**Kick-off: bench-top heat press**

Small print shops and school workshops need a heat press for bonding transfers to shirts, boards and other flat blanks. One operator loads the next job while the press is working, so a forgotten pressing must not scorch. We expect to build 2,000 a year.

**Use**
- Artwork up to 340 x 340 mm, on work from one thin shirt to a 20 mm board, adjusted without tools.
- Clamp force of 3 kN, spread evenly, for no more than 200 N at the operator's hand.
- Set temperature up to 200 °C. Pressings last 10 to 60 s.
- It stays shut until the time is up, then opens unaided. It also opens if the power fails.
- Opening takes at least half a second, and leaves 350 mm clear above the front of the work area.
- Half a million pressings, indoors, at 10 to 40 °C.

**Fit**
- Bench space, through the whole movement and without the cord: 800 mm front to back, 450 mm across, 1,050 mm high.
- No more than 40 kg, so that two people can place it.
- 110 V from a 15 A NEMA 5-15 outlet.

**Safety**
- If the temperature control fails, something independent of it must cut the heat.
- All exposed metal that could become live is earthed.

**Cost and making**
This is a middle-priced product: cost matters, but not at the expense of even pressure. We have a general metalworking shop with cutting, forming, machining, welding, finishing and assembly. Regular suppliers cover castings, forgings, extrusions, plastics, rubber, springs, glass, plating, electronics and catalogue parts.

The designer's answer:

**What the numbers ask for**

A 340 mm transfer needs some margin round it, so I choose a 380 mm square hot face and a 378 mm pad. I size the load path for 3.4 kN, a little over the 3 kN asked.

A head that swings aside leaves the bed clearest, but even two 340 mm squares side by side take 680 mm, and I have 450 mm. The head therefore hinges at the back. At 40° its front edge would clear the pad by 349 mm with the screw at its lowest setting. At 45° it clears by 388 mm, so 45° it is.

**Turning 200 N into 3 kN**

The head's centre is 332 mm from the arm's pivot. A plain lever would need 3,000 x 332 / 200, or about 5 m of handle. I use a knee linkage: a lever pivoted at the top of the column pushes two links, and they push the arm down. The force ratio climbs as the knee straightens.

The links meet the arm 293 mm from its pivot, at 29.3°. With the gas spring counted, and the 260 N with which the holding magnet described below draws the arm up, they carry (3,400 x 332 + 1,200 x 63 + 260 x 400) / (293 x sin 29.3°) = 9.1 kN, or 4.6 kN each. On a 12 mm pivot in 5 mm plate that is 77 MPa of bearing pressure. All four pivots are bought shoulder screws. Their lock nuts seat on the shoulder, so tightening cannot pinch the joint, and reamed hubs turn on them in grease.

**Staying shut, and letting go**

A knee pushed past its dead centre would stay shut by itself, and would also stay shut in a power cut. I stop it 3.3° short, so the load always tries to open the press, and an electromagnet holds it. The link line passes 10.8 mm from the lever's pivot, so the lift at the magnet, 377 mm out, is 9,100 x 10.8 / 377 = 260 N. The buffer adds 32 N and the magnet's ejector pin 60 N. The magnet holds 800 N.

The handle carries the keeper, so its angle on the lever sets where the knee stops. Plain M6 bolts in 6.4 mm holes, 25 mm apart, would let it slip 1.8° either way. One way, the keeper, 145 mm out from the bolts, shifts by 4.6 mm, which lets the lever close 0.7° further and turns the knee by 1.9°. Only 1.4° would be left before its dead centre, and with pivots short of grease, friction could then keep the press shut on hot work in a power cut. The other way, it raises the lift on the magnet. Two M8 fit bolts with 9 mm shanks therefore hold the handle, in holes reamed through bars and lever sides together.

Any gap weakens a magnet, so the 60 mm keeper floats on a stiff spring in the handle's web and lies flat on the pole. The ejector pin breaks the remanence at release.

Coil springs could lift the head, but nothing would slow them. A 1,200 N gas spring with damped extension does both jobs. Open, it acts 48 mm from the pivot and gives 57 Nm, against an estimated 29 Nm of weight. Near closed it has almost no leverage on the lever: 5.7 Nm at its rated force, before the head's weight is taken off. A rubber buffer under the lever's root, squeezed 5 mm at 90 N/mm and 27 mm from the pivot, adds 12 Nm to start the movement.

**A frame that takes the clamp force**

The clamp force runs in a loop through bed, spine, column and arm, and the feet carry only the weight and the operator's pull. Two 50 x 30 x 2.5 mm tubes on edge form the spine. At the column's front edge they bend under 3,400 x 278 mm, which gives about 102 MPa. Two 5 mm column plates are welded to their inner faces. Between the pivots, where the plates are about 62 mm wide, I get about 170 MPa without counting the box plate welded behind them. Spine and column are S355; most other frame pieces are S235.

The platens decide the mass. Two solid aluminium blocks of these outlines would weigh over 19 kg, nearly half the allowance. The lower one is a 4 mm skin on 3 mm ribs, and the upper one an 8 mm slab with ribs.

**Heat, pressure and expansion**

The heater is a 1,400 W tube in eight legs at 44 mm pitch, cast into the upper platen so that no clamped joint stands between them. It draws 12.7 A at 110 V. The parts round it allow 225 °C.

An M16 screw in the arm moves the head 2 mm a turn. Its crowned tip pushes through a thrust plate and four ceramic spacers, and lets the head level itself slightly. A fork on the cover straddles the arm and keeps the head from turning. The gap above the pad reaches 22 mm. In the other direction the face can overtravel the pad by 9 mm; I estimate that full force needs about 3.5 mm.

Hot, the platen's corner fixings move out by 252 x 0.000023 x 205 = 1.2 mm. The cover has radial slots there with 1.75 mm of room, under cups that clamp on the spacers and not on the sheet.

A 260 °C cut-out sits on the casting in the heater's own line and needs no controller. Earth wires run to box, back cover, frame, platen and head cover.

**Making 2,000 a year**

Plates are laser cut, which needs no tooling, and I keep to a few gauges. Tubes are sawn. Pivot holes in welded pieces are reamed after welding, because welding moves them. The box and head cover are folded from 1.2 mm sheet; the back cover is punched, with louvres from one standard tool. Cut edges of sheet and plate can cut a hand too, so all that a hand can reach are broken by 0.3 mm before coating, at the cost of a deburring step. Frame, linkage and sheet steel are powder coated with threads and bores masked.

The lower platen is die cast, which suits its thin skin, and the pad evens out its face. The heat platen is gravity cast round the heater, then faced flat and given a non-stick coat. Both need draft. The pressure screw, flange, keeper and posts are turned. Knob, keypad, cups and grip are moulded, and the pad is cut on a rule die.

I buy the gas spring, magnet, heater, relay, transformer, switches, conduit, feet, buffer and fasteners.

**Putting it together**

Frame, arm, lever and handle are welded and coated first. The lower platen goes on its posts and the pad is bonded. The arm is pinned, and the gas spring is fitted with the arm raised, where the spring is fully out and unloaded. Limit switch, lever and links follow. The finished head lies on the pad while the arm comes down over its screw, and a hex key through the bush winds the screw up before the knob is pinned on. The handle is set level with the closed arm and clamped with two plain M6 bolts. One at a time these come out, the hole is drilled and reamed to 9 mm through bars and lever sides, and a fit bolt goes in, which adds a job at assembly. The control box and wiring come last.

**Check against the brief**

The changes called for below, to the knee, spine, heater, conduit seats, guide fork and back cover, are still missing from the model that follows, and it can't be released without them.

- Artwork 340 mm: met, 378 mm pad.
- Work to 20 mm: met, 22 mm, set by the knob.
- Clamp force 3 kN: met by calculation at 3.4 kN. Evenness is to be tested.
- Hand force 200 N: **missed**. I estimate that 200 N gives 2.5 to 3 kN, and that 3.4 kN takes 230 to 280 N. To be sure of 3 kN, the grip would have to stand about a fifth further from the lever's pivot, and it would then sweep out to 824 mm, over the depth limit. I keep the shorter handle, so the knee must make up the difference, with a shorter lever arm from pivot to knee and longer links. Both lengths have to be worked out and the hand force tested; the handle will swing further, and the press will start to open with less push.
- 200 °C: to be tested.
- Holding, and opening at time-out or power failure: met by calculation with greased pivots for the knee as drawn (352 N of lift against 800 N, and friction at a coefficient of 0.15 takes about 4.8 of the link line's 10.8 mm); to be worked out again for the new knee, and tested.
- Opening time: 45 mm of gas stroke at 0.04 m/s is 1.1 s; met.
- Clearance 350 mm: met, 388 mm at worst.
- Space: met, at 713 mm deep with the lever mid-swing, 390 mm wide and 939 mm high. The new knee will raise the open grip, at most to 391 + 556 + 18 = 965 mm: the height of the lever's pivot, the grip's distance from it and the grip's radius.
- Mass: met, 32.7 kg.
- Supply: **missed**. It takes under 13 A with the transformer, but on a 120 V line the heater takes 13.9 A, and the US code (NEC 210.23) allows a plug-in appliance 80% of 15 A, or 12 A. The heater must come down to less than 1,200 W at 110 V.
- Half a million pressings: **missed** by calculation. At 102 MPa the spine's weld at the column's front edge (EN 1993-1-9, category 56) lasts 2,000,000 x (56 / 102)³, or about 330,000. The spine needs a thicker wall, then a test. I estimate about a million at full force for the lever's hub weld.
- Pressings of 10 to 60 s, at 10 to 40 °C: not shown. The timer has to be specified, and opening and relay cooling tested at both temperatures.
- Independent cut-out and earthing: provided, except that the metal conduit has no sure earth until the coating is masked under its fittings; to be tested.
- Cost: not costed.

Some weak spots remain. The guide fork overlaps the arm by only 13 mm at the screw's lowest setting, and must be made taller. Narrow slits remain beside the back cover, which must be widened to close them.

design.py (build123d, millimetres) builds the pieces and their assembly, and ends with product, the parts list, where each made piece names the folder of its shop programs. Its other words: bodies: what moves as one, the first standing still; joins: how the copies of a body hold; joints: a tree, each at 0 in the pose drawn; holds_by: the pair that keeps a setting, or hand, or load; stops: copies that meet at the end of a range; loops: pins that close a linkage; couples: gears, screws, belts and cables; followers: pushed along until they touch; cables: drawn only; order: each copy with the way it comes from, and how far; show: about six seconds of the product at work; bends: pressed aside as the other moves; yearly: how many are made in a year; spec: the ratings, loads, sizes and flows of such a product. Part 1 of 3:

FILE: design.py
"""Auto-open clamshell heat press, 380 x 380, 110 V. It stands open; the column is at -x."""
from math import acos, atan2, cos, degrees, dist, radians, sin, tan

from build123d import *


# Gauges and fits
SHEET, SHEET_R = 1.2, 1.2  # cover and control box, and their inside bend radius
THIN, BAR, PLATE = 2, 4, 5
SEAM = 0.2  # between folded flanges, and round pieces that are welded in
PIN, PIN_BORE, GAS_SPACER_D, SPACER_WALL, END_PLAY, EDGE = 10, 10.2, 16, 2.5, 0.3, 0.5
PIVOT_BORE, PIVOT_D, LONG_HUB_D, SHORT_HUB_D = 12, 11.95, 20, 18  # for ISO 7379 shoulder screws, 12 f9 with an M10 end
HUB_PLAY = 0.7  # at each end of a hub: saw cut, plate gauge, weld jig and powder take up to 0.6
CLEAR = {3: 3.4, 4: 4.5, 6: 6.6, 8: 9}

# Standard fasteners
NUT = {3: (5.5, 2.4), 4: (7, 3.2), 6: (10, 5.2), 8: (13, 6.8), 10: (16, 8.4)}
HEX_HEAD = {6: 4, 8: 5.3}
WASHER = {6: (6.4, 12, 1.6), 8: (8.4, 16, 1.6), 10: (10.5, 20, 2), 12: (13, 24, 2.5)}
PAN = {3: (5.6, 2.4), 4: (8, 3.1)}
CAP = {4: (7, 3), 8: (13, 6)}
COLUMN_BOLT, LINK_BOLT, BOLT_END = 80, 60, 16  # the plain shoulders pass both plates; the thread lies beyond

# Base
FOOT_D, FOOT_H, FOOT_Y = 22, 12, 163
TUBE_WALL, TUBE_R = 2.5, 4
CROSS, CROSS_L, CROSS_X = (50, 25), 350, (-423, 136)
SPINE, SPINE_X, SPINE_Y = (30, 50), (-438, 156), 52
VENT_D = 4  # under each spine tube
CROSS_TOP = FOOT_H + CROSS[1]
SPINE_TOP = CROSS_TOP + SPINE[1]
COLUMN_OUT = SPINE_Y - SPINE[0] / 2
COLUMN_IN = COLUMN_OUT - PLATE
COLUMN_FRONT, COLUMN_TOP, COLUMN_STEP_X = -278, 403, -402
STEP_DROP, STEP_R = 8, 8  # under the control box
COLUMN_WAIST = [(COLUMN_FRONT, 203), (-295, 268), (COLUMN_FRONT, 345)]

# Bed
BED_X, BED_W, HANG_HOLE = (-177, 158), 280, (150, 122)
GUSSET, GUSSET_X = (70, 46), (-167, 95)
POST_D, POST_H, POST_X, POST_Y = 30, 40, 95, 122
POSTS = [(0, -POST_Y), (0, POST_Y), (-POST_X, 0), (POST_X, 0)]
PLATEN, LOWER_H, PAD, PAD_R, PAD_T = 380, 25, 378, 8, 8
LOWER_SKIN, RIB, LOWER_BOSS, DRAFT = 4, 3, 18, 1.5
BED_TOP = SPINE_TOP + PLATE
LOWER_Z = BED_TOP + POST_H
PAD_Z = LOWER_Z + LOWER_H

# Linkage, in x and z. Closed, arm and handle lie level and the knee stands 3.3 degrees short of its dead centre:
ARM_PIVOT, LEVER_PIVOT, OPENING = (-332, 252), (-309, 391), 45
LINK_U, KNEE_R, KNEE_DROP, LINK_W, LINK_Y = 293, 189, 26, 28, LINK_BOLT / 2 - PLATE
SCREW_U, MAGNET_U = -ARM_PIVOT[0], 400


def polar(start, length, angle):
    return start[0] + length * cos(radians(angle)), start[1] + length * sin(radians(angle))


def heading(start, end):
    return degrees(atan2(end[1] - start[1], end[0] - start[0]))


def meet(a, angle_a, b, angle_b):
    """Where the line through a meets the line through b."""
    return polar(a, dist(a, b) * sin(radians(angle_b - heading(a, b))) / sin(radians(angle_b - angle_a)), angle_a)


def on_open_arm(x, z):
    return polar(polar(ARM_PIVOT, x, OPENING), z, OPENING + 90)


KNEE_SHUT = polar(LEVER_PIVOT, KNEE_R, -KNEE_DROP)
LINK_L = dist(KNEE_SHUT, polar(ARM_PIVOT, LINK_U, 0))
LINK_PIN = on_open_arm(LINK_U, 0)
SPAN = dist(LEVER_PIVOT, LINK_PIN)
KNEE_ANGLE = heading(LEVER_PIVOT, LINK_PIN) + degrees(acos((KNEE_R**2 + SPAN**2 - LINK_L**2) / (2 * KNEE_R * SPAN)))
KNEE, SWING = polar(LEVER_PIVOT, KNEE_R, KNEE_ANGLE), KNEE_ANGLE + KNEE_DROP

# Arm: x from its pivot, z from its middle
ARM, ARM_WALL, ARM_R, ARM_X = (40, 30), 3, 3.5, (-18, 421)
CHEEK_R, CHEEK_END = 20, 81
BUSH_D, BUSH_Z = 24, (-19, 19)
LEAD_HOLE_U, LEAD_OUT_U, LEAD_HOLE_D = 361, 14, 8
ARM_TOP_HOLES = [(197, 5), (SCREW_U, BUSH_D + SEAM), (LEAD_HOLE_U, LEAD_HOLE_D), (MAGNET_U, CLEAR[8])]  # x and diameter
ARM_UNDER_HOLES = [(LEAD_OUT_U, LEAD_HOLE_D), (SCREW_U, BUSH_D + SEAM), (MAGNET_U, CAP[8][0] + 3)]
MAGNET_D, MAGNET_H = 60, 40
EJECTOR_D, EJECTOR_L, EJECTOR_OUT, EJECTOR_TRAVEL = 8, 12, 1.8, 2.5  # a sprung pin in the pole frees the keeper from the remanence
GAS_EYE, GAS_FOOT = (63, -6.5), (-289, 96)
GAS_SLOT = (GAS_EYE[0] - 4, 40, 12)  # middle, length and width
GAS_D, GAS_ROD_D, GAS_EYE_D, GAS_EYE_W, GAS_STROKE, GAS_NECK, GAS_BODY = 22, 10, 18, 10, 50, 27, 92
GAS_TOP = on_open_arm(*GAS_EYE)
GAS_L = dist(GAS_FOOT, GAS_TOP)  # fully out: the spring's oil cushion ends the opening, and it is fitted without load
PIN_HEAD, PIN_GROOVE, PIN_TAIL = (14, 3), (8, 1.1), 3.5
TOP_PIN_GRIP, FOOT_PIN_GRIP = ARM[0] + 2 * PLATE + END_PLAY, 2 * COLUMN_OUT + END_PLAY
LONG_HUB, SHORT_HUB = 2 * (COLUMN_IN - HUB_PLAY), 2 * (LINK_Y - HUB_PLAY)  # the short hub also keeps the links off the handle bars
GAS_SPACER = COLUMN_IN - GAS_EYE_W / 2 - END_PLAY

# Limit switch, V series: the near cheek presses it in the last 3 degrees of closing. Only its bracket's screws show.
LIMIT_BODY, LIMIT_PITCH, LIMIT_SPACER = (27.8, 15.9, 10.3), (22.2, 10.3), 3
PLUNGER_X, PLUNGER_OUT, PLUNGER_TRAVEL, PLUNGER_PRESS, PLUNGER_U = 9.1, 2.8, 2.4, 1.8, 35  # it trips within 1.2
LIMIT_AT = (ARM_PIVOT[0] + PLUNGER_U - PLUNGER_X, ARM_PIVOT[1] - CHEEK_R + PLUNGER_PRESS - PLUNGER_OUT - LIMIT_BODY[1] / 2)
LIMIT_HOLES = [(s * LIMIT_PITCH[0] / 2, -s * LIMIT_PITCH[1] / 2) for s in (-1, 1)]
SWITCH_HOLES, SWITCH_SET = [(-322, 296), (-314, 319)], 2  # slots in the bracket set the switch this far up or down
BRACKET = [(-323, 211), (-289, 211), (-289, 230), (-307, 270), (-307, 327), (-329, 327), (-329, 285), (-320, 268), (-320, 242), (-323, 235)]

# Lever and handle: x from the knee along the handle
LEVER_W, LEVER_R, LEVER_SLOPE, LEVER_END, LEVER_Z, STRIP_R = 36, 13, 29, 84, (-21, 12), 100
ROOT_R, STRIP_SETBACK = 15, 8  # the eye round the long hub
LEVER_ROOT = polar((0, 0), KNEE_R, 180 - KNEE_DROP)
ROOT_TOP = polar(LEVER_ROOT, LEVER_R, 90 - LEVER_SLOPE)
STRIP_START = polar(ROOT_TOP, STRIP_SETBACK, -LEVER_SLOPE)
STRIP_CORNER = meet(STRIP_START, -LEVER_SLOPE, (0, LEVER_Z[1]), 0)
STRIP_TANGENT = STRIP_R * tan(radians(LEVER_SLOPE / 2))
STRIP_LEG = dist(STRIP_START, STRIP_CORNER) - STRIP_TANGENT
CHEVRON, CHEVRON_Y, CHEVRON_ANGLE, CHEVRON_FIRST, CHEVRON_PITCH, CHEVRONS = (15, 3), 7, 45, 12, 14, 13
HANDLE_BOLTS, HANDLE_HOLE, LEVER_SPACER_D = (50, 75), 9, 16  # cut at 6.4; the handle sets the closed stop, so it is set level on M6 bolts, then reamed 9 H7 with the lever
HANDLE_SHANK = (8.99, 43.5)  # of a fit bolt DIN 609 M8x60, drawn just free of its hole; it ends inside the far bar
HANDLE_H, HANDLE_W, HANDLE_START, CRANK_X, CRANK_ANGLE, BAR_R, GRIP_X, EYE_R = 28, 130, 32, 91, 45, 5, 380, 16
HANDLE_IN = HANDLE_W - 2 * PLATE
WEB_L, WEB_WAIST, WEB_TIP, WEB_T = 116, 61, 3, 4
GRIP_D, GRIP_NECK, GRIP_RIM, ROD_D = 36, 29, 4, 20  # rod
KEEPER_X = ARM_PIVOT[0] + MAGNET_U - KNEE_SHUT[0]
KEEPER_Z = ARM_PIVOT[1] + ARM[1] / 2 + MAGNET_H - KNEE_SHUT[1]
KEEPER_T, KEEPER_BOSS, KEEPER_SINK, KEEPER_H = 7, 18, 14, HANDLE_H / 2 - WEB_T - KEEPER_Z
# A rubber buffer under the lever's strip starts the opening where the gas spring has no leverage
BUFFER, BUFFER_STUD, BUFFER_SQUEEZE, BUFFER_R, LEDGE_W, LEDGE_DROP = (20, 25), 18, 5, 27, 26, 17
SPRING_D, SPRING_WIRE, SPRING_L, SPRING_FREE = 14, 2.8, 18.5, 20.3

# Head: z from the hot face
SQUEEZE = 1  # closed as drawn, the hot face overtravels the pad by this; 3.4 kN takes about 3.5 in pad, frame and pivots, and the screw reaches 9
FACE_V = PAD_Z + PAD_T - SQUEEZE - ARM_PIVOT[1]
COVER, COVER_TOP, COVER_H, COVER_SCREW = 390, 34, 33, 178
COVER_IN = COVER_TOP - SHEET
SLAB, HEAD_RIB, HEAD_BOSS, STUD_BOSS, HEAD_DRAFT, BLANKET_T = 8, 6, 15, 10, 2, 8
HEAD_SPACER, SPACER_SEAT_D = (10, 4.3, 10), 10.3  # each stands in a machined recess
HEAD_RIB_H, SPACER_Z = COVER_IN - BLANKET_T, COVER_IN - HEAD_SPACER[2]
HEATER_D, HEATER_Z, HEATER_PITCH, HEATER_LEGS, HEATER_X, HEATER_R, RIDGE_R = 8, 8, 44, 8, 140, 10, 7
HEATER_Y = HEATER_PITCH * (HEATER_LEGS - 1) / 2
HEATER_START, HEATER_END_Z, TERMINAL_H = -118, HEATER_Z + HEATER_R, 6  # the terminals end below the ribs
SADDLE_D, SADDLE_X = 7, 88  # holes left by the die's pins, two of which cradle each leg of the heater
HEATER_ENDS = [(HEATER_START - HEATER_R, s * HEATER_Y) for s in (-1, 1)]
STUD_X, STUD_Y, STUD_H = -135, {"earth": -88, "cut-out": -44, "sensor": 44}, 14
COVER_EARTH, TAG_T = (-148, 66), 0.8
BOSS_D, BOSS_BORE = 30, 20
THRUST_D, THRUST_T = 47, 4
THRUST_TOP = COVER_TOP + THRUST_T
BLANKET, BLANKET_CORNER, BLANKET_HOLE, WIRE_WAY, WIRE_WAY_R = 364, 18, 54, (-135, 44, 326), 10
FLANGE_D, FLANGE_T, FLANGE_HUB, FLANGE_H, FLANGE_PCD = 44, 4, 27, 8, 36
SCREW_D, SCREW_PITCH, COLLAR, SCREW_NECK, SPIGOT, KNOB_V = 16, 2, (21.7, 5), (13, 6), (11.9, 16), 27
SOCKET = (5, 4, 5.5)  # across flats, deep and drilled: a hex key winds the screw through the bush while the knob is off
CROWN = (12, 0.3)  # the flat on the collar, and the fall to its rim: the head levels itself on it
SCREW_L = KNOB_V - FACE_V - THRUST_TOP  # to the shoulder under the knob
KNOB_D, KNOB_T, KNOB_HUB, KNOB_LOBES, KNOB_PIN, KNOB_PIN_Z = 46, 14, (22, 10), 6, 3, 5
KNOB_PIN_BORE = 1.8  # ISO 8752, as fitted; the pin is a quarter of the spigot and shears at 37 Nm
KNOB_NECK, KNOB_BORE = (18, 20), (12, 17)  # diameter and top of the hub's knurled neck, and of its bore
HEAD_TRAVEL = (BUSH_Z[1] - KNOB_V, BUSH_Z[0] - FACE_V - THRUST_TOP - FLANGE_H)
GUIDE_X, GUIDE_W, GUIDE_H, GUIDE_GAP, GUIDE_T = -178, 24, 60, 41, 3
CUP_D, CUP_H, CUP_FLOOR = 15, 6, 2.5
# Hot, the platen's corners move out by 1.2: the cups stand on the spacers and leave the cover free in radial slots
CUP_SPIGOT, COVER_SLOT = (7, SHEET + END_PLAY), (10.5, 7.5)
HEAD_INLET, FITTING_HOLE, FITTING_SEAT = (-132, -97), 20.5, 6
CONDUIT_D, CONDUIT_ROOT, CONDUIT_BORE, CONDUIT_PITCH, CONDUIT_RIB = 15, 12, 10, 6, 9
CORNERS = [(sx * COVER_SCREW, sy * COVER_SCREW) for sx in (-1, 1) for sy in (-1, 1)]
FLANGE_HOLES = [polar((0, 0), FLANGE_PCD / 2, 45 + 90 * k) for k in range(4)]

# Control box: from its lower front edge
BOX_AT, BOX_LEAN, BOX_FRONT, BOX_DEPTH, BOX_W, LIP = (-371, 231), 14, 175, 67, 148, 22
BOX_NOSE = polar((0, 0), BOX_FRONT, 90 - BOX_LEAN)
BOX_PEAK = meet(BOX_NOSE, -BOX_LEAN, (-BOX_DEPTH, 0), 90)
MOUNT, MOUNT_T, MOUNT_S, MOUNT_HOLES = (132, 158), 6, 81, [(y, s) for y in (-58, 58) for s in (22, 140)]  # y, and up the front
RELAY, RELAY_S, RELAY_PITCH, RELAY_EAR = (45, 58, 24), 95, 47.6, 4
RELAY_HOLES = [(0, RELAY_S + s * RELAY_PITCH / 2) for s in (-1, 1)]
LEAD_IN, LEAD_IN_D, FRAME_EARTH = (6, 16), 14, (23, 20)
TRANSFORMER_AT, TRANSFORMER_PITCH, BOX_INLET = (-31, 99), 60, (-38, 37)
ROCKER_AT, ROCKER_CUT, FUSE_AT, CORD_AT, EARTH_AT = (-30, 125), (22, 28), (-34, 75), (-37, 32), (-35, 35)
BACK, BACK_HOLES = (142, 193), (124, 175)
BACK_EARTH, EARTH_TAGS = (-52, -55), (4, 1, 1)  # a tag for each wire on the studs of box, cover and back
LOUVRE, LOUVRES, LOUVRE_PITCH = (70, 12, 4.5), 6, 30.5
PANEL, PANEL_T, WINDOW, WINDOW_X, WINDOW_LAP = (82, 108), 3, (22, 54), -15, 3
KEY_D, KEY_X, KEY_Y, KEY_PITCH, KEY_PROUD, KEYPAD, KEYPAD_WALL = 8, 15, -8, 16, 1.5, (15, 50), 1.5
KEYS = [(KEY_X, KEY_Y + k * KEY_PITCH) for k in (-1, 0, 1)]
BOARD, BOARD_T, BOARD_HOLES, STANDOFF, TACT_H = (76, 116), 1.6, (66, 98), 10, 5.3
BOARD_BLOCKS = {name: (-32, 16 * (k - 2)) for k, name in enumerate(("supply", "magnet", "relay", "limit", "sensor"))}  # screw terminals
CLINCH_HOLE, STANDOFF_HOLE = 5.4, 4.2

UP, DOWN = (Align.CENTER, Align.CENTER, Align.MIN), (Align.CENTER, Align.CENTER, Align.MAX)
NEAR, FAR, FLIP = Rot(90, 0, 0), Rot(-90, 0, 0), Rot(180, 0, 0)  # z turned to -y, +y and -z


def at(point, y=0, angle=0):
    """A place in the side view, with its x turned up by the angle."""
    return Pos(point[0], y, point[1]) * Rot(0, -angle, 0)


def spot(place, *point):
    return (place * Pos(*point)).position


def along(place, *way):
    return list(spot(place, *way) - place.position)


def grid(size):
    return [(sx * size[0] / 2, sy * size[1] / 2) for sx in (-1, 1) for sy in (-1, 1)]


# Planes of the control box: z points outward
BOX_FACE = Plane((0, 0, 0), (0, 1, 0), (cos(radians(BOX_LEAN)), 0, -sin(radians(BOX_LEAN))))
BOX_TOP = Plane(at(polar(BOX_NOSE, dist(BOX_NOSE, BOX_PEAK) / 2, 180 - BOX_LEAN), 0, -BOX_LEAN))
BOX_BACK = Plane((-BOX_DEPTH, 0, BOX_PEAK[1] / 2), (0, -1, 0), (-1, 0, 0))


def folded(points, thickness, radius):
    """Section of a folded strip: the points are its outside corners, taken anticlockwise."""
    with BuildSketch() as section:
        with BuildLine():
            FilletPolyline(*points, radius=radius + thickness)
            offset(amount=thickness, side=Side.LEFT)
        make_face()
    return section.sketch


def turned(*outline):
    """A round piece from its half section (radius, z)."""
    with BuildPart() as piece:
        with BuildSketch(Plane.XZ):
            Polygon(*outline, align=None)
        revolve()
    return piece.part


def sleeve(outside, bore, length):
    return turned((bore / 2, 0), (outside / 2, 0), (outside / 2, length), (bore / 2, length))


def hexagon(flats, height):
    with BuildPart() as piece:
        with BuildSketch():
            RegularPolygon(flats / 2, 6, major_radius=False)
        extrude(amount=height)
        r, edge = flats / 2, flats / 14
        add(turned((0, 0), (r, 0), (1.2 * r, edge), (1.2 * r, height - edge), (r, height), (0, height)), mode=Mode.INTERSECT)
    return piece.part


# ---- Frame


def make_cross_tube():
    with BuildPart() as tube:
        with BuildSketch(Plane.XZ):
            RectangleRounded(*CROSS, TUBE_R)
            offset(amount=-TUBE_WALL, mode=Mode.SUBTRACT)
        extrude(amount=CROSS_L / 2, both=True)
        with Locations((0, -FOOT_Y), (0, FOOT_Y)):
            Cylinder(CLEAR[6] / 2, CROSS[1], align=DOWN, mode=Mode.SUBTRACT)  # under the weld nuts for the feet
    return tube.part


def make_spine_tube():
    with BuildPart() as tube:
        with BuildSketch(Plane.YZ):
            RectangleRounded(*SPINE, TUBE_R)
            offset(amount=-TUBE_WALL, mode=Mode.SUBTRACT)
        extrude(amount=(SPINE_X[1] - SPINE_X[0]) / 2, both=True)
        Cylinder(VENT_D / 2, SPINE[1], align=DOWN, mode=Mode.SUBTRACT)
    return tube.part


def end_cap(section, radius):
    with BuildPart() as cap:
        with BuildSketch():
            RectangleRounded(*section, radius)
        extrude(amount=THIN)
    return cap.part


def make_cross_cap():
    return end_cap(CROSS, TUBE_R)


def make_spine_cap():
    return end_cap(SPINE, TUBE_R)


def make_column_plate():
    seat = polar(BOX_AT, MOUNT_T, -BOX_LEAN)  # the box plate lies on this slope
    step_z = BOX_AT[1] - STEP_DROP
    step, top = (meet(seat, 90 - BOX_LEAN, (0, z), 0) for z in (step_z, COLUMN_TOP))
    with BuildPart() as plate:
        with BuildSketch() as outline:
            Polygon((SPINE_X[0], CROSS_TOP), (COLUMN_FRONT, CROSS_TOP), *COLUMN_WAIST, (COLUMN_FRONT, COLUMN_TOP), top, step,
                    (COLUMN_STEP_X, step_z), (SPINE_X[0], SPINE_TOP), align=None)
            fillet(outline.vertices().filter_by(lambda v: (round(v.X), round(v.Y)) in COLUMN_WAIST), 60)
            fillet(outline.vertices().group_by(Axis.Y)[-1].sort_by(Axis.X)[-1], 9)
            fillet(outline.vertices().sort_by_distance(step)[0], STEP_R)
            for places, d in (([ARM_PIVOT, LEVER_PIVOT], PIVOT_BORE), ([GAS_FOOT], PIN_BORE), (SWITCH_HOLES, CLEAR[3])):
                with Locations(*places):
                    Circle(d / 2, mode=Mode.SUBTRACT)
        extrude(amount=PLATE)
    return plate.part


def make_box_plate():  # carries the control box and cools its relay
    with BuildPart() as plate:
        with BuildSketch():
            with Locations((0, MOUNT_S)):
                RectangleRounded(*MOUNT, 5)
            for places, d in ((MOUNT_HOLES, CLEAR[4]), (RELAY_HOLES + [FRAME_EARTH], 4), ([LEAD_IN], LEAD_IN_D)):
                with Locations(*places):
                    Circle(d / 2, mode=Mode.SUBTRACT)
        extrude(amount=MOUNT_T)
    return plate.part


def make_ledge():  # tapped M6 for the buffer
    with BuildPart() as ledge:
        Box(LEDGE_W, 2 * COLUMN_IN, PLATE, align=UP)
        Hole(3)
    return ledge.part


def make_switch_bracket():
    with BuildPart() as bracket:
        with BuildSketch() as outline:
            Polygon(*BRACKET, align=None)
            fillet(outline.vertices(), 3)
            with Locations(*SWITCH_HOLES):
                SlotCenterToCenter(2 * SWITCH_SET, CLEAR[3], rotation=90, mode=Mode.SUBTRACT)
            with Locations(LIMIT_AT), Locations(*LIMIT_HOLES):
                Circle(1.5, mode=Mode.SUBTRACT)
        extrude(amount=THIN)
    return bracket.part


def make_bed_plate():
    with BuildPart() as plate:
        with BuildSketch():
            with Locations((sum(BED_X) / 2, 0)):
                RectangleRounded(BED_X[1] - BED_X[0], BED_W, 6)
            with Locations(*POSTS):
                Circle(CLEAR[8] / 2, mode=Mode.SUBTRACT)
            with Locations(HANG_HOLE, (HANG_HOLE[0], -HANG_HOLE[1])):
                Circle(PLATE / 2, mode=Mode.SUBTRACT)
        extrude(amount=PLATE)
    return plate.part


def make_gusset():
    (reach, depth), toe = GUSSET, 4
    with BuildPart() as gusset:
        with BuildSketch():
            Polygon((0, 0), (0, -depth), (toe, -depth), (reach, -toe), (reach, 0), align=None)
        extrude(amount=PLATE)
    return gusset.part


# ---- Bed


def make_post():
    with BuildPart() as post:
        Cylinder(POST_D / 2, POST_H, align=UP)
        chamfer(post.edges().filter_by(GeomType.CIRCLE), EDGE)
        Hole(CLEAR[8] / 2)
    return post.part

def lower_casting():
    with BuildPart() as platen:
        with BuildSketch():
            RectangleRounded(PLATEN, PLATEN, 3)
        extrude(amount=LOWER_H, taper=1)
        with BuildSketch() as pockets:  # ribs and bosses
            Rectangle(PLATEN - 2 * RIB, PLATEN - 2 * RIB)
            with GridLocations(POST_X, 0, 3, 1):
                Rectangle(RIB, PLATEN, mode=Mode.SUBTRACT)
            with GridLocations(0, POST_Y, 1, 3):
                Rectangle(PLATEN, RIB, mode=Mode.SUBTRACT)
            with Locations(*POSTS):
                Circle(LOWER_BOSS / 2, mode=Mode.SUBTRACT)
            fillet(pockets.vertices(), 3)
        extrude(amount=LOWER_H - LOWER_SKIN, taper=DRAFT, mode=Mode.SUBTRACT)
        fillet(platen.edges().group_by(Axis.Z)[-2].filter_by_position(Axis.Z, LOWER_H - LOWER_SKIN - 1, LOWER_H - 1), 1.5)
    return platen.part


LOWER_TAPS = [(x, y, 0, 8, 16, 20) for x, y in POSTS]  # x, y, z, thread, its depth, drilled depth

def tapped(d, thread, drilled):
    """A blind tapped hole that runs down from z = 0."""
    core = {4: 3.3, 8: 6.8}[d] / 2
    return turned((0, 0), (0, -drilled - 0.6 * core), (core, -drilled), (core, -thread), (d / 2, -thread), (d / 2, 0))


def make_lower_platen():
    with BuildPart() as platen:
        add(lower_casting())
        for x, y, z, *hole in LOWER_TAPS:
            add(Pos(x, y, z) * FLIP * tapped(*hole), mode=Mode.SUBTRACT)
    return platen.part


def make_pad():
    with BuildPart() as pad:
        with BuildSketch():
            RectangleRounded(PAD, PAD, PAD_R)
        extrude(amount=PAD_T)
    return pad.part


# ---- Arm


def make_arm_tube():
    with BuildPart() as tube:
        with BuildSketch(Plane.YZ.offset(ARM_X[0])):
            RectangleRounded(*ARM, ARM_R)
            offset(amount=-ARM_WALL, mode=Mode.SUBTRACT)
        extrude(amount=ARM_X[1] - ARM_X[0])
        with BuildSketch(Plane.XZ):
            for place, d in (((0, 0), LONG_HUB_D + SEAM), ((LINK_U, 0), SHORT_HUB_D + SEAM), (GAS_EYE, PIN_BORE)):
                with Locations(place):
                    Circle(d / 2)
        extrude(amount=ARM[0], both=True, mode=Mode.SUBTRACT)
        for holes, half in ((ARM_TOP_HOLES, UP), (ARM_UNDER_HOLES, DOWN)):
            for u, d in holes:
                with Locations((u, 0)):
                    Cylinder(d / 2, ARM[1], align=half, mode=Mode.SUBTRACT)
        with BuildSketch(), Locations((GAS_SLOT[0], 0)):
            SlotOverall(*GAS_SLOT[1:])
        extrude(amount=-ARM[1], mode=Mode.SUBTRACT)
    return tube.part


def make_arm_cap():
    return end_cap(ARM, ARM_R)


def make_cheek():
    with BuildPart() as cheek:
        with BuildSketch():
            Circle(CHEEK_R)
            Rectangle(CHEEK_END, 2 * CHEEK_R, align=(Align.MIN, Align.CENTER))
            Circle((LONG_HUB_D + SEAM) / 2, mode=Mode.SUBTRACT)
            with Locations(GAS_EYE):
                Circle(PIN_BORE / 2, mode=Mode.SUBTRACT)
        extrude(amount=PLATE)
    return cheek.part


def make_long_hub():
    return sleeve(LONG_HUB_D, PIVOT_BORE, LONG_HUB)


def make_short_hub():
    return sleeve(SHORT_HUB_D, PIVOT_BORE, SHORT_HUB)


def make_gas_spacer():
    return sleeve(GAS_SPACER_D, GAS_SPACER_D - 2 * SPACER_WALL, GAS_SPACER)


def make_bush():  # tapped M16
    return sleeve(BUSH_D, SCREW_D, BUSH_Z[1] - BUSH_Z[0])


def clevis_pin(grip):
    """Its head lies above z = 0; the groove takes a DIN 6799 size 8 clip."""
    with BuildPart() as pin:
        Cylinder(PIN_HEAD[0] / 2, PIN_HEAD[1], align=UP)
        Cylinder(PIN / 2, grip + PIN_TAIL, align=DOWN)
        chamfer([pin.edges().filter_by(GeomType.CIRCLE).sort_by(Axis.Z)[k] for k in (0, -1)], EDGE)
        add(Pos(0, 0, -grip - PIN_GROOVE[1]) * sleeve(PIN, *PIN_GROOVE), mode=Mode.SUBTRACT)
    return pin.part


def make_top_pin():
    return clevis_pin(TOP_PIN_GRIP)


def make_foot_pin():
    return clevis_pin(FOOT_PIN_GRIP)


# ---- Lever, links and handle


def make_lever_side():
    low_start = polar(LEVER_ROOT, -LEVER_R, 90 - LEVER_SLOPE)
    low_corner = meet(low_start, -LEVER_SLOPE, (0, LEVER_Z[0]), 0)
    with BuildPart() as side:
        with BuildSketch() as outline:
            Polygon(low_start, low_corner, (LEVER_END, LEVER_Z[0]), (LEVER_END, LEVER_Z[1]), STRIP_CORNER, ROOT_TOP, align=None)
            for corner, radius in ((STRIP_CORNER, STRIP_R), (low_corner, 40), ((LEVER_END, LEVER_Z[0]), 12)):
                fillet(outline.vertices().sort_by_distance(corner)[0], radius)
            with Locations(LEVER_ROOT):
                Circle(ROOT_R)
                Circle((LONG_HUB_D + SEAM) / 2, mode=Mode.SUBTRACT)
            Circle((SHORT_HUB_D + SEAM) / 2, mode=Mode.SUBTRACT)
            with Locations(*[(x, 0) for x in HANDLE_BOLTS]):
                Circle(HANDLE_HOLE / 2, mode=Mode.SUBTRACT)
        extrude(amount=BAR)
    return side.part


def chevron():
    """A pair of slots about the origin; the second lies half a pitch on."""
    with BuildSketch() as slots:
        for s in (-1, 1):
            with Locations((s * CHEVRON_PITCH / 4, s * CHEVRON_Y)):
                SlotOverall(*CHEVRON, rotation=s * CHEVRON_ANGLE)
    return slots.sketch


def make_lever_strip():
    corners = [STRIP_START, STRIP_CORNER, (LEVER_END, LEVER_Z[1])]
    with BuildPart() as strip:
        with BuildSketch(Plane.XZ):
            add(folded(corners, THIN, STRIP_R - THIN))
        extrude(amount=LEVER_W / 2, both=True)
        with BuildLine(Plane.XZ, mode=Mode.PRIVATE) as middle:
            FilletPolyline(STRIP_START, STRIP_CORNER, corners[2], radius=STRIP_R)
        path = middle.wire()
        for k in range(CHEVRONS):
            u = (CHEVRON_FIRST + k * CHEVRON_PITCH) / path.length
            with BuildSketch(Plane(path @ u, path % u, (path % u).cross(Vector(0, 1, 0)))):
                add(chevron())
        extrude(amount=2 * THIN, both=True, mode=Mode.SUBTRACT)
    return strip.part


def make_lever_spacer():
    return sleeve(LEVER_SPACER_D, LEVER_SPACER_D - 2 * SPACER_WALL, LEVER_W - 2 * BAR)


def make_link():
    with BuildPart() as link:
        with BuildSketch():
            SlotCenterPoint((LINK_L / 2, 0), (0, 0), LINK_W)
            with Locations((0, 0), (LINK_L, 0)):
                Circle(PIVOT_BORE / 2, mode=Mode.SUBTRACT)
        extrude(amount=PLATE)
    return link.part


def make_handle_bar():
    """z = 0 is the face that lies on the lever."""
    rise = (HANDLE_IN - LEVER_W) / 2
    with BuildPart() as bar:
        with BuildSketch(Plane.XZ):
            with BuildLine():
                FilletPolyline((HANDLE_START, PLATE / 2), (CRANK_X, PLATE / 2), (CRANK_X + rise / tan(radians(CRANK_ANGLE)), rise + PLATE / 2),
                               (GRIP_X + 2 * EYE_R, rise + PLATE / 2), radius=BAR_R + PLATE / 2)
            trace(line_width=PLATE)
        extrude(amount=2 * EYE_R, both=True)
        with BuildSketch() as outline:
            with Locations((HANDLE_START, 0)):
                Rectangle(GRIP_X - HANDLE_START, HANDLE_H, align=(Align.MIN, Align.CENTER))
            fillet(outline.vertices().group_by(Axis.X)[0], 10)
            with Locations((GRIP_X, 0)):
                Circle(EYE_R)
                Circle(CLEAR[8] / 2, mode=Mode.SUBTRACT)
            with Locations(*[(x, 0) for x in HANDLE_BOLTS]):
                Circle(HANDLE_HOLE / 2, mode=Mode.SUBTRACT)
        extrude(amount=HANDLE_W, both=True, mode=Mode.INTERSECT)
    return bar.part


def make_web():
    half, depth = HANDLE_IN / 2 - WEB_TIP, (WEB_L - WEB_WAIST) / 2
    radius = (half**2 + depth**2) / (2 * depth)
    with BuildPart() as web:
        with BuildSketch():
            Rectangle(WEB_L, HANDLE_IN)
            with GridLocations(WEB_WAIST + 2 * radius, 0, 2, 1):
                Circle(radius, mode=Mode.SUBTRACT)
            Circle(CLEAR[6] / 2, mode=Mode.SUBTRACT)
        extrude(amount=WEB_T)
    return web.part


ROD_TAP = (8, 18, 23)


def make_grip_rod():
    with BuildPart() as rod:
        Cylinder(ROD_D / 2, HANDLE_IN)
        for end in (Pos(), FLIP):
            add(end * Pos(0, 0, HANDLE_IN / 2) * tapped(*ROD_TAP), mode=Mode.SUBTRACT)
    return rod.part


def make_grip():
    end, rim = HANDLE_IN / 2 - 1, EYE_R - 0.5
    neck = end - 3 * GRIP_RIM
    with BuildPart() as grip:
        with BuildSketch(Plane.XZ):
            with BuildLine():
                ThreePointArc((GRIP_NECK / 2, -neck), (GRIP_D / 2, 0), (GRIP_NECK / 2, neck))
                Polyline((GRIP_NECK / 2, neck), (rim, end - GRIP_RIM), (rim, end), (ROD_D / 2, end), (ROD_D / 2, -end), (rim, -end),
                         (rim, GRIP_RIM - end), (GRIP_NECK / 2, -neck))
            make_face()
        revolve()
    return grip.part


def make_keeper():
    with BuildPart() as keeper:
        Cylinder(MAGNET_D / 2, KEEPER_T, align=UP)
        Cylinder(KEEPER_BOSS / 2, KEEPER_H, align=UP)
        with Locations(FLIP):
            CounterSinkHole(CLEAR[6] / 2, KEEPER_SINK / 2, counter_sink_angle=90)  # clears the plain shank of an ISO 10642 M6
    return keeper.part


def make_keeper_spring():
    return sleeve(SPRING_D, SPRING_D - 2 * SPRING_WIRE, SPRING_L)


# ---- Head


def heater_run():
    """The heater's middle line in the slab, without its upturned ends."""
    r = HEATER_PITCH / 2
    with BuildLine(Plane.XY.offset(HEATER_Z)) as run:
        for k in range(HEATER_LEGS):
            y, way = k * HEATER_PITCH - HEATER_Y, (-1) ** k
            ends = HEATER_START if k in (0, HEATER_LEGS - 1) else -HEATER_X, HEATER_X
            leg = Line(*[(x, y) for x in ends[::way]])
            if k < HEATER_LEGS - 1:
                JernArc(leg @ 1, leg % 1, r, 180 * way)
    return run.wire()


def make_heater():
    with BuildPart() as heater:
        with BuildSketch(Plane((HEATER_START, -HEATER_Y, HEATER_Z), z_dir=(1, 0, 0))):
            Circle(HEATER_D / 2)
        sweep(path=heater_run())
        for x, y in HEATER_ENDS:
            with BuildSketch(Plane((HEATER_START, y, HEATER_Z), z_dir=(1, 0, 0))):
                Circle(HEATER_D / 2)
            revolve(axis=Axis((HEATER_START, y, HEATER_END_Z), (0, 1, 0)), revolution_arc=90)
            with Locations((x, y, HEATER_END_Z)):
                Cylinder(HEATER_D / 2, TERMINAL_H / 3, align=UP)
                Cylinder(1.5, TERMINAL_H, align=UP)
    return heater.part


def head_casting():
    def stand(radius, top):
        """A boss on the slab, with the given radius at its top."""
        Cone(radius + (top - SLAB) * tan(radians(HEAD_DRAFT)), radius, top - SLAB, align=UP)

    with BuildPart() as platen:
        with BuildSketch():
            RectangleRounded(PLATEN, PLATEN, 6)
        extrude(amount=HEAD_RIB_H, taper=HEAD_DRAFT)
        with BuildSketch(Plane(Pos(0, 0, HEAD_RIB_H) * FLIP)) as pockets:
            Rectangle(PLATEN - 2.5 * HEAD_RIB, PLATEN - 2.5 * HEAD_RIB)
            for angle in range(0, 180, 45):
                Rectangle(2 * PLATEN, HEAD_RIB, rotation=angle, mode=Mode.SUBTRACT)
            fillet(pockets.vertices(), 3)
        extrude(amount=HEAD_RIB_H - SLAB, taper=HEAD_DRAFT, mode=Mode.SUBTRACT)
        fillet(platen.edges().filter_by_position(Axis.Z, SLAB - 0.1, SLAB + 0.1), 1.5)
        with BuildSketch(Plane((HEATER_START, -HEATER_Y, HEATER_Z), (0, 1, 0), (1, 0, 0))) as ridge:
            floor = SLAB - HEATER_Z
            half = [(RIDGE_R + 4, floor - 0.5), (RIDGE_R + 0.5, floor + 0.5), (RIDGE_R - 1, RIDGE_R)]
            Polygon(*half, *[(-x, y) for x, y in half[::-1]], align=None)
            fillet(ridge.vertices().group_by(Axis.Y)[-1], 5)
            fillet(ridge.vertices().group_by(Axis.Y)[1], 1.5)
        sweep(path=heater_run())
        with BuildSketch(Plane.XY.offset(SLAB)), GridLocations(0, 2 * HEATER_Y, 1, 2), Locations((HEATER_START - HEATER_R / 2, 0)):
            SlotCenterToCenter(HEATER_R, 2 * RIDGE_R + 3)
        extrude(amount=HEATER_END_Z - SLAB, taper=HEAD_DRAFT)
        with Locations((0, 0, SLAB)):
            stand(BOSS_D / 2, HEAD_RIB_H)
            for places, d, top in ((FLANGE_HOLES + CORNERS, HEAD_BOSS, HEAD_RIB_H), ([(STUD_X, y) for y in STUD_Y.values()], STUD_BOSS, STUD_H)):
                with Locations(*places):
                    stand(d / 2, top)
            Cone(BOSS_BORE / 2 - 1, BOSS_BORE / 2, HEAD_RIB_H - SLAB, align=UP, mode=Mode.SUBTRACT)
        with Locations((0, 0, HEATER_Z)), GridLocations(2 * SADDLE_X, HEATER_PITCH, 2, HEATER_LEGS):
            Cone(SADDLE_D / 2 - 0.5, SADDLE_D / 2, RIDGE_R + 1, align=UP, mode=Mode.SUBTRACT)
    return platen.part


HEAD_TAPS = [(x, y, SPACER_Z, 4, 12.5, 15) for x, y in FLANGE_HOLES + CORNERS] + [(STUD_X, y, STUD_H, 4, 8.5, 10.5) for y in STUD_Y.values()]


def make_heat_platen():
    with BuildPart() as platen:
        add(head_casting())
        add(make_heater(), mode=Mode.SUBTRACT)
        with Locations((0, 0, SPACER_Z)), Locations(*FLANGE_HOLES, *CORNERS):
            Cylinder(SPACER_SEAT_D / 2, HEAD_SPACER[2], align=UP, mode=Mode.SUBTRACT)
        for x, y, z, *hole in HEAD_TAPS:
            add(Pos(x, y, z) * tapped(*hole), mode=Mode.SUBTRACT)
    return platen.part


def make_blanket():
    with BuildPart() as blanket:
        with BuildSketch() as outline:
            Rectangle(BLANKET, BLANKET)
            chamfer(outline.vertices(), BLANKET_CORNER)
            Circle(BLANKET_HOLE / 2, mode=Mode.SUBTRACT)
            with Locations((WIRE_WAY[0], 0)):
                RectangleRounded(*WIRE_WAY[1:], WIRE_WAY_R, mode=Mode.SUBTRACT)
        extrude(amount=BLANKET_T)
    return blanket.part


def make_thrust_plate():
    with BuildPart() as plate:
        Cylinder(THRUST_D / 2, THRUST_T, align=UP)
        with Locations(*FLANGE_HOLES):
            Hole(CLEAR[4] / 2)
    return plate.part


def make_cover():
    """z = 0 is its top."""
    half, bend = COVER / 2, SHEET + SHEET_R
    with BuildPart() as cover:
        for plane, reach in ((Plane.XZ, half - SHEET - SEAM), (Plane.YZ, half)):
            with BuildSketch(plane):
                add(folded([(half, -COVER_H), (half, 0), (-half, 0), (-half, -COVER_H)], SHEET, SHEET_R))
            extrude(amount=half - bend, both=True)
            with BuildSketch(plane), GridLocations(COVER - SHEET, 0, 2, 1), Locations((0, -bend)):  # the skirts close the corners
                Rectangle(SHEET, COVER_H - bend, align=(Align.CENTER, Align.MAX))
            extrude(amount=reach, both=True)
        for places, d in ((FLANGE_HOLES, CLEAR[4]), ([HEAD_INLET], FITTING_HOLE), ([COVER_EARTH], 4)):
            with Locations(*places):
                Hole(d / 2)
        with BuildSketch(), PolarLocations(dist((0, 0), CORNERS[0]), len(CORNERS), 45):
            SlotOverall(*COVER_SLOT)
        extrude(amount=-SHEET, mode=Mode.SUBTRACT)
    return cover.part


def make_guide():
    half = GUIDE_GAP / 2 + GUIDE_T
    with BuildPart() as guide:
        with BuildSketch(Plane.YZ):
            add(folded([(-half, GUIDE_H), (-half, 0), (half, 0), (half, GUIDE_H)], GUIDE_T, GUIDE_T))
        extrude(amount=GUIDE_W / 2, both=True)
        fillet(guide.edges().filter_by(Axis.Y).group_by(Axis.Z)[-1], 3)
    return guide.part


def make_cup_washer():
    r, seat = CUP_D / 2, PAN[4][0] / 2 + 0.3
    with BuildPart() as cup:
        add(turned((CLEAR[4] / 2, 0), (r, 0), (r - 0.3, CUP_H), (seat + 0.2, CUP_H), (seat, CUP_FLOOR), (CLEAR[4] / 2, CUP_FLOOR)))
        fillet(cup.edges().group_by(Axis.Z)[-1].sort_by(SortBy.RADIUS)[-1], 1.5)
        add(Pos(0, 0, -CUP_SPIGOT[1]) * sleeve(CUP_SPIGOT[0], CLEAR[4], CUP_SPIGOT[1]))
    return cup.part


FLANGE_BORE, FLANGE_SEAT = SCREW_D + 0.5, (22, COLLAR[1] + END_PLAY)  # the collar turns and rocks in this seat


def make_flange():
    with BuildPart() as flange:
        Cylinder(FLANGE_D / 2, FLANGE_T, align=UP)
        Cylinder(FLANGE_HUB / 2, FLANGE_H, align=UP)
        chamfer([face.outer_wire().edge() for face in flange.faces().filter_by(Axis.Z).sort_by(Axis.Z)[1:]], EDGE)
        with Locations(FLIP):
            CounterBoreHole(FLANGE_BORE / 2, FLANGE_SEAT[0] / 2, FLANGE_SEAT[1])
        with Locations(*FLANGE_HOLES):
            Hole(CLEAR[4] / 2)
    return flange.part


def make_pressure_screw():
    """M16; z = 0 is the face of the collar."""
    r, start, top = SCREW_D / 2, COLLAR[1] + SCREW_NECK[1], SCREW_L + SPIGOT[1]
    with BuildPart() as screw:
        add(turned((0, 0), (CROWN[0] / 2, 0), (COLLAR[0] / 2, CROWN[1]), (COLLAR[0] / 2, COLLAR[1]), (SCREW_NECK[0] / 2, COLLAR[1]), (SCREW_NECK[0] / 2, start),
                   (r, start), (r, SCREW_L - 1.5), (r - 1.5, SCREW_L), (SPIGOT[0] / 2, SCREW_L), (SPIGOT[0] / 2, top - 1),
                   (SPIGOT[0] / 2 - 1, top), (0, top)))
        with Locations(Pos(0, 0, SCREW_L + KNOB_PIN_Z) * NEAR):
            Hole(KNOB_PIN / 2)
        flats, deep, drilled = SOCKET
        add(turned((0, top), (0, top - drilled - 0.3 * flats), (flats / 2, top - drilled), (flats / 2, top)), mode=Mode.SUBTRACT)
        with BuildSketch(Plane.XY.offset(top)):
            RegularPolygon(flats / 2, 6, major_radius=False)
        extrude(amount=-deep, mode=Mode.SUBTRACT)
    return screw.part


def make_knob_hub():
    """The steel insert that takes the pin and lands on the bush."""
    with BuildPart() as hub:
        Cylinder(KNOB_HUB[0] / 2, KNOB_HUB[1], align=UP)
        chamfer(hub.edges().sort_by(Axis.Z)[0], EDGE)
        Cylinder(KNOB_NECK[0] / 2, KNOB_NECK[1], align=UP)
        fillet(hub.edges().filter_by(GeomType.CIRCLE).group_by(Axis.Z)[-2].sort_by(SortBy.RADIUS)[0], 0.4)
        Cylinder(KNOB_BORE[0] / 2, KNOB_BORE[1], align=UP, mode=Mode.SUBTRACT)
        with Locations(Pos(0, 0, KNOB_PIN_Z) * NEAR):
            Hole(KNOB_PIN / 2)
    return hub.part


def make_knob():
    with BuildPart() as knob:
        with BuildSketch(Plane.XY.offset(KNOB_HUB[1])) as star:
            Circle(KNOB_D / 2)
            with PolarLocations(KNOB_D / 2 + 3, KNOB_LOBES):
                Circle(7, mode=Mode.SUBTRACT)
            fillet(star.vertices(), 2.5)
        extrude(amount=KNOB_T, taper=DRAFT)
        fillet(knob.edges().group_by(Axis.Z)[-1], 2)
        Cylinder(KNOB_NECK[0] / 2, KNOB_NECK[1], align=UP, mode=Mode.SUBTRACT)
        add(make_knob_hub(), mode=Mode.SUBTRACT)
    return knob.part

# ---- Control box


def make_box():
    """The sides are welded to the top, the bottom and the lips along their whole seams; the beads are not drawn"""
    half, bend = BOX_W / 2, SHEET + SHEET_R
    heel, low_lip, top_lip = (-BOX_DEPTH, 0), (-BOX_DEPTH, LIP), (-BOX_DEPTH, BOX_PEAK[1] - LIP)
    foot = bend * tan(radians(45 - BOX_LEAN / 2))  # where the bottom bend leaves the front
    floor_start, roof_start = (-bend - 1, 0), polar(BOX_NOSE, bend + 1, 180 - BOX_LEAN)
    with BuildPart() as box:
        with BuildSketch(Plane.XZ):  # bottom, front and top, with the lips for the back cover
            add(folded([low_lip, heel, (0, 0), BOX_NOSE, BOX_PEAK, top_lip], SHEET, SHEET_R))
        extrude(amount=half - bend, both=True)
        with BuildSketch(Plane.XZ):
            add(folded([low_lip, heel, floor_start], SHEET, SHEET_R))
            add(folded([roof_start, BOX_PEAK, top_lip], SHEET, SHEET_R))
        extrude(amount=half - SHEET - SEAM, both=True)
        with BuildSketch(Plane(BOX_FACE.from_local_coords((0, foot)), BOX_FACE.x_dir, -BOX_FACE.y_dir)):  # the bends to the sides
            add(folded([(half, -2 * bend), (half, 0), (-half, 0), (-half, -2 * bend)], SHEET, SHEET_R))
        extrude(amount=foot + bend - BOX_FRONT)
        root = polar((0, 0), bend, 180 - BOX_LEAN)
        with BuildSketch(Plane.XZ.offset(half - SHEET), Plane.XZ.offset(-half)):
            Polygon(heel, meet(root, 90 - BOX_LEAN, heel, 0), polar(root, BOX_FRONT, 90 - BOX_LEAN), BOX_PEAK, align=None)
        extrude(amount=SHEET)
        near, far = Plane.XZ.offset(half), Plane.XZ.offset(SHEET - half)
        feet = [polar(TRANSFORMER_AT, s * TRANSFORMER_PITCH / 2, 90) for s in (-1, 1)]
        for plane, places, d in ((near, feet, CLEAR[4]), (near, [BOX_INLET], FITTING_HOLE), (far, [FUSE_AT], 12.5), (far, [CORD_AT], 16.5),
                                 (BOX_FACE, MOUNT_HOLES, CLINCH_HOLE), (BOX_FACE, RELAY_HOLES + [FRAME_EARTH], CLEAR[4]), (BOX_FACE, [LEAD_IN], LEAD_HOLE_D),
                                 (BOX_TOP, KEYS, KEY_D + 1), (BOX_TOP, grid(BOARD_HOLES), STANDOFF_HOLE),
                                 (BOX_BACK, grid(BACK_HOLES), CLINCH_HOLE), (Plane.XY.offset(SHEET), [EARTH_AT], 4)):
            with BuildSketch(plane), Locations(*places):
                Circle(d / 2)
        for plane, place, size in ((far, ROCKER_AT, ROCKER_CUT), (BOX_TOP, (WINDOW_X, 0), WINDOW)):
            with BuildSketch(plane), Locations(place):
                Rectangle(*size)
        extrude(amount=-SHEET, mode=Mode.SUBTRACT)
    return box.part


LOUVRE_Y = [(k - (LOUVRES - 1) / 2) * LOUVRE_PITCH + 3 for k in range(LOUVRES)]


def make_back_cover():
    length, width, height = LOUVRE
    with BuildPart() as hood:
        with BuildSketch(Plane.YZ):
            Polygon((-width / 2, 0), (width / 2, 0), (-width / 2, height), align=None)
        extrude(amount=length / 2, both=True)
        with BuildSketch(Plane.XZ):
            Trapezoid(length, height, 45, align=(Align.CENTER, Align.MIN))
        extrude(amount=width, both=True, mode=Mode.INTERSECT)
    with BuildPart() as cover:
        with BuildSketch():
            Rectangle(*BACK)
            with Locations(*grid(BACK_HOLES)):
                Circle(CLEAR[4] / 2, mode=Mode.SUBTRACT)
            with Locations(BACK_EARTH):
                Circle(2, mode=Mode.SUBTRACT)
        extrude(amount=SHEET)
        for z, mode in ((SHEET, Mode.ADD), (0, Mode.SUBTRACT)):
            with Locations(*[(0, y, z) for y in LOUVRE_Y]):
                add(hood.part, mode=mode)
    return cover.part


PANE = (WINDOW[0] + 2 * WINDOW_LAP, WINDOW[1] + 2 * WINDOW_LAP)


def make_panel():
    with BuildPart() as panel:
        with BuildSketch():
            RectangleRounded(*PANEL, 3)
            with Locations((WINDOW_X, 0)):
                RectangleRounded(PANE[0] + SEAM, PANE[1] + SEAM, 2, mode=Mode.SUBTRACT)
            with Locations(*KEYS):
                Circle((KEY_D + 1) / 2, mode=Mode.SUBTRACT)
        extrude(amount=PANEL_T)
    return panel.part


def make_window():
    with BuildPart() as window:
        with BuildSketch():
            RectangleRounded(*PANE, 2)
        extrude(amount=PANEL_T)
    return window.part


def make_keypad():
    """Stands on the board (z = 0), over its three tact switches; only the keys show."""
    height = STANDOFF - SHEET
    with BuildPart() as keypad:
        with BuildSketch():
            RectangleRounded(*KEYPAD, 3)
        extrude(amount=height)
        offset(amount=-KEYPAD_WALL, openings=keypad.faces().sort_by(Axis.Z)[0])
        with GridLocations(0, KEY_PITCH, 1, len(KEYS)):
            with Locations((0, 0, TACT_H)):
                Cylinder(2, height - TACT_H, align=UP)
            with Locations((0, 0, height)):
                Cylinder(KEY_D / 2, SHEET + PANEL_T + KEY_PROUD, align=UP)
        fillet(keypad.edges().group_by(Axis.Z)[-1], 1)
    return keypad.part


def make_board():
    with BuildPart() as board:
        with BuildSketch():
            Rectangle(*BOARD)
            with Locations(*grid(BOARD_HOLES)):
                Circle(1.6, mode=Mode.SUBTRACT)
        extrude(amount=BOARD_T)
    return board.part


# ---- Bought parts


def hex_bolt(d, length, shank=None):
    with BuildPart() as bolt:
        add(hexagon(NUT[d][0], HEX_HEAD[d]))
        Cylinder(d / 2, length, align=DOWN)
        chamfer(bolt.edges().sort_by(Axis.Z)[0], 0.6)
        if shank:
            Cylinder(shank[0] / 2, shank[1], align=DOWN)
    return bolt.part


def shoulder_screw(length):
    with BuildPart() as screw:
        add(stack((18, 0, 9), (PIVOT_D, -length, 0), (10, -length - BOLT_END, -length)))
        chamfer([screw.edges().sort_by(Axis.Z)[k] for k in (0, -1)], 0.8)
        with BuildSketch(Plane.XY.offset(9)):
            RegularPolygon(3, 6, major_radius=False)
        extrude(amount=-5, mode=Mode.SUBTRACT)
    return screw.part


def cap_screw(d, length):
    with BuildPart() as screw:
        Cylinder(CAP[d][0] / 2, d, align=UP)
        chamfer(screw.edges().sort_by(Axis.Z)[-1], d / 10)
        Cylinder(d / 2, length, align=DOWN)
        with BuildSketch(Plane.XY.offset(d)):
            RegularPolygon(CAP[d][1] / 2, 6, major_radius=False)
        extrude(amount=-0.55 * d, mode=Mode.SUBTRACT)
    return screw.part


def pan_screw(d, length):
    head, height = PAN[d]
    with BuildPart() as screw:
        Cylinder(head / 2, height, align=UP)
        fillet(screw.edges().sort_by(Axis.Z)[-1], height / 2)
        Cylinder(d / 2, length, align=DOWN)
        with BuildSketch(Plane.XY.offset(height)):
            Rectangle(d, d / 5)
            Rectangle(d / 5, d)
        extrude(amount=-height / 2, mode=Mode.SUBTRACT)
    return screw.part


def nut(d, flats=None, height=None, collar=0):
    flats, height = (flats, height) if flats else NUT[d]
    with BuildPart() as piece:
        add(hexagon(flats, height))
        if collar:
            with Locations((0, 0, height)):
                Cone(0.47 * flats, 0.4 * flats, collar, align=UP)
        Hole(d / 2)
    return piece.part


def washer(d):
    bore, outside, thickness = WASHER[d]
    return sleeve(outside, bore, thickness)


def make_clip():
    with BuildPart() as clip:
        add(sleeve(16, PIN_GROOVE[0], 1))
        Box(16, 6.5, 2, align=(Align.MIN, Align.CENTER, Align.CENTER), mode=Mode.SUBTRACT)
    return clip.part


def stack(*steps, bore=0):
    """Round steps (diameter, from z, to z) on one axis."""
    with BuildPart() as piece:
        for d, low, high in steps:
            with Locations((0, 0, low)):
                Cylinder(d / 2, high - low, align=UP)
        if bore:
            Hole(bore / 2)
    return piece.part


def make_foot():
    with BuildPart() as foot:
        Cone(FOOT_D / 2 - 1, FOOT_D / 2, FOOT_H, align=DOWN)
        fillet(foot.edges().sort_by(Axis.Z)[0], 2)
        Cylinder(3, 8, align=UP)
    return foot.part


def make_keeper_screw():
    with BuildPart() as screw:
        add(turned((0, 0), (0, -45), (3, -45), (3, -3.7), (6.7, 0)))
        with BuildSketch():
            RegularPolygon(2, 6, major_radius=False)
        extrude(amount=-2.5, mode=Mode.SUBTRACT)
    return screw.part


def make_thumb_screw():
    with BuildPart() as screw:
        with BuildSketch():
            Circle(7)
            with PolarLocations(7.3, 16):
                Circle(0.8, mode=Mode.SUBTRACT)
        extrude(amount=9)
        Cylinder(2, 8, align=DOWN)
    return screw.part


def gas_end(neck):
    """An eye at the origin, on a neck that runs up z."""
    with BuildPart() as end:
        Cylinder(GAS_ROD_D / 2 - 0.5, neck, align=UP)
        with Locations(NEAR):
            Cylinder(GAS_EYE_D / 2, GAS_EYE_W)
            Hole(PIN_BORE / 2)
    return end.part


def make_gas_rod():
    piston = GAS_L - GAS_NECK - GAS_BODY + 20
    with BuildPart() as rod:
        add(gas_end(GAS_EYE_D))
        add(stack((GAS_ROD_D, GAS_EYE_D, piston), (GAS_D - 3.2, piston, piston + 10)))
    return rod.part


def make_gas_cylinder():
    """Its eye at the origin; the tube runs up z."""
    mouth = GAS_NECK + GAS_BODY
    with BuildPart() as cylinder:
        add(gas_end(GAS_NECK))
        add(stack((GAS_D, GAS_NECK, mouth)))
        add(stack((GAS_D - 3, mouth - 30 - GAS_STROKE, mouth - 20), (GAS_ROD_D + 0.2, mouth - 20, mouth)), mode=Mode.SUBTRACT)
    return cylinder.part


def make_magnet():
    with BuildPart() as magnet:
        Cylinder(MAGNET_D / 2, MAGNET_H, align=UP)
        chamfer(magnet.edges().filter_by(GeomType.CIRCLE), 0.8)
        add(Pos(0, 0, MAGNET_H - 0.5) * sleeve(MAGNET_D - 8, MAGNET_D / 2, 0.5), mode=Mode.SUBTRACT)  # potting between the poles
        Cylinder(4, 16, align=UP, mode=Mode.SUBTRACT)
        with Locations((0, 0, MAGNET_H)):
            Cylinder(EJECTOR_D / 2 + 0.1, EJECTOR_L - EJECTOR_OUT + EJECTOR_TRAVEL, align=DOWN, mode=Mode.SUBTRACT)
    return magnet.part


def make_limit_switch():
    with BuildPart() as switch:
        Box(*LIMIT_BODY)
        with Locations(*LIMIT_HOLES):
            Hole(1.55)
        with Locations((-LIMIT_BODY[0] / 2, -3), (-LIMIT_BODY[0] / 2, 2), (-10, -10.7)):
            Box(20, 0.5, 4.8)
        with Locations((0, -LIMIT_BODY[1] / 2)):
            Box(0.5, 6, 4.8)
        with Locations((PLUNGER_X, LIMIT_BODY[1] / 2)):
            Box(3, 12, 4.4, mode=Mode.SUBTRACT)
    return switch.part


def make_plunger():
    with BuildPart() as plunger:
        with Locations((PLUNGER_X, LIMIT_BODY[1] / 2 + PLUNGER_OUT)):
            Box(2.8, 6, 4.2, align=(Align.CENTER, Align.MAX, Align.CENTER))
    return plunger.part


def make_weld_nut():
    with BuildPart() as piece:
        Box(10, 10, 5, align=UP)
        Hole(3)
    return piece.part


def make_fitting():
    with BuildPart() as fitting:
        add(hexagon(27, 10))
        add(stack((20, -8, 0), (22, 10, 16)))
        with Locations((0, 0, 16)):
            CounterBoreHole(CONDUIT_BORE / 2, CONDUIT_D / 2, 16 - FITTING_SEAT)
    return fitting.part


def make_gland():
    with BuildPart() as gland:
        add(hexagon(19, 3.5))
        add(stack((16, -8, 0), (15.2, 3.5, 5.5), (21.2, 5.5, 25)))
        chamfer(gland.edges().sort_by(Axis.Z)[-1], 5, 3)
        Hole(4.5)
    return gland.part


def grommet(wall):
    return stack((LEAD_HOLE_D + 3, 0, 1.5), (LEAD_HOLE_D, -wall, 0), (LEAD_HOLE_D + 3, -wall - 1.5, -wall), bore=5.5)
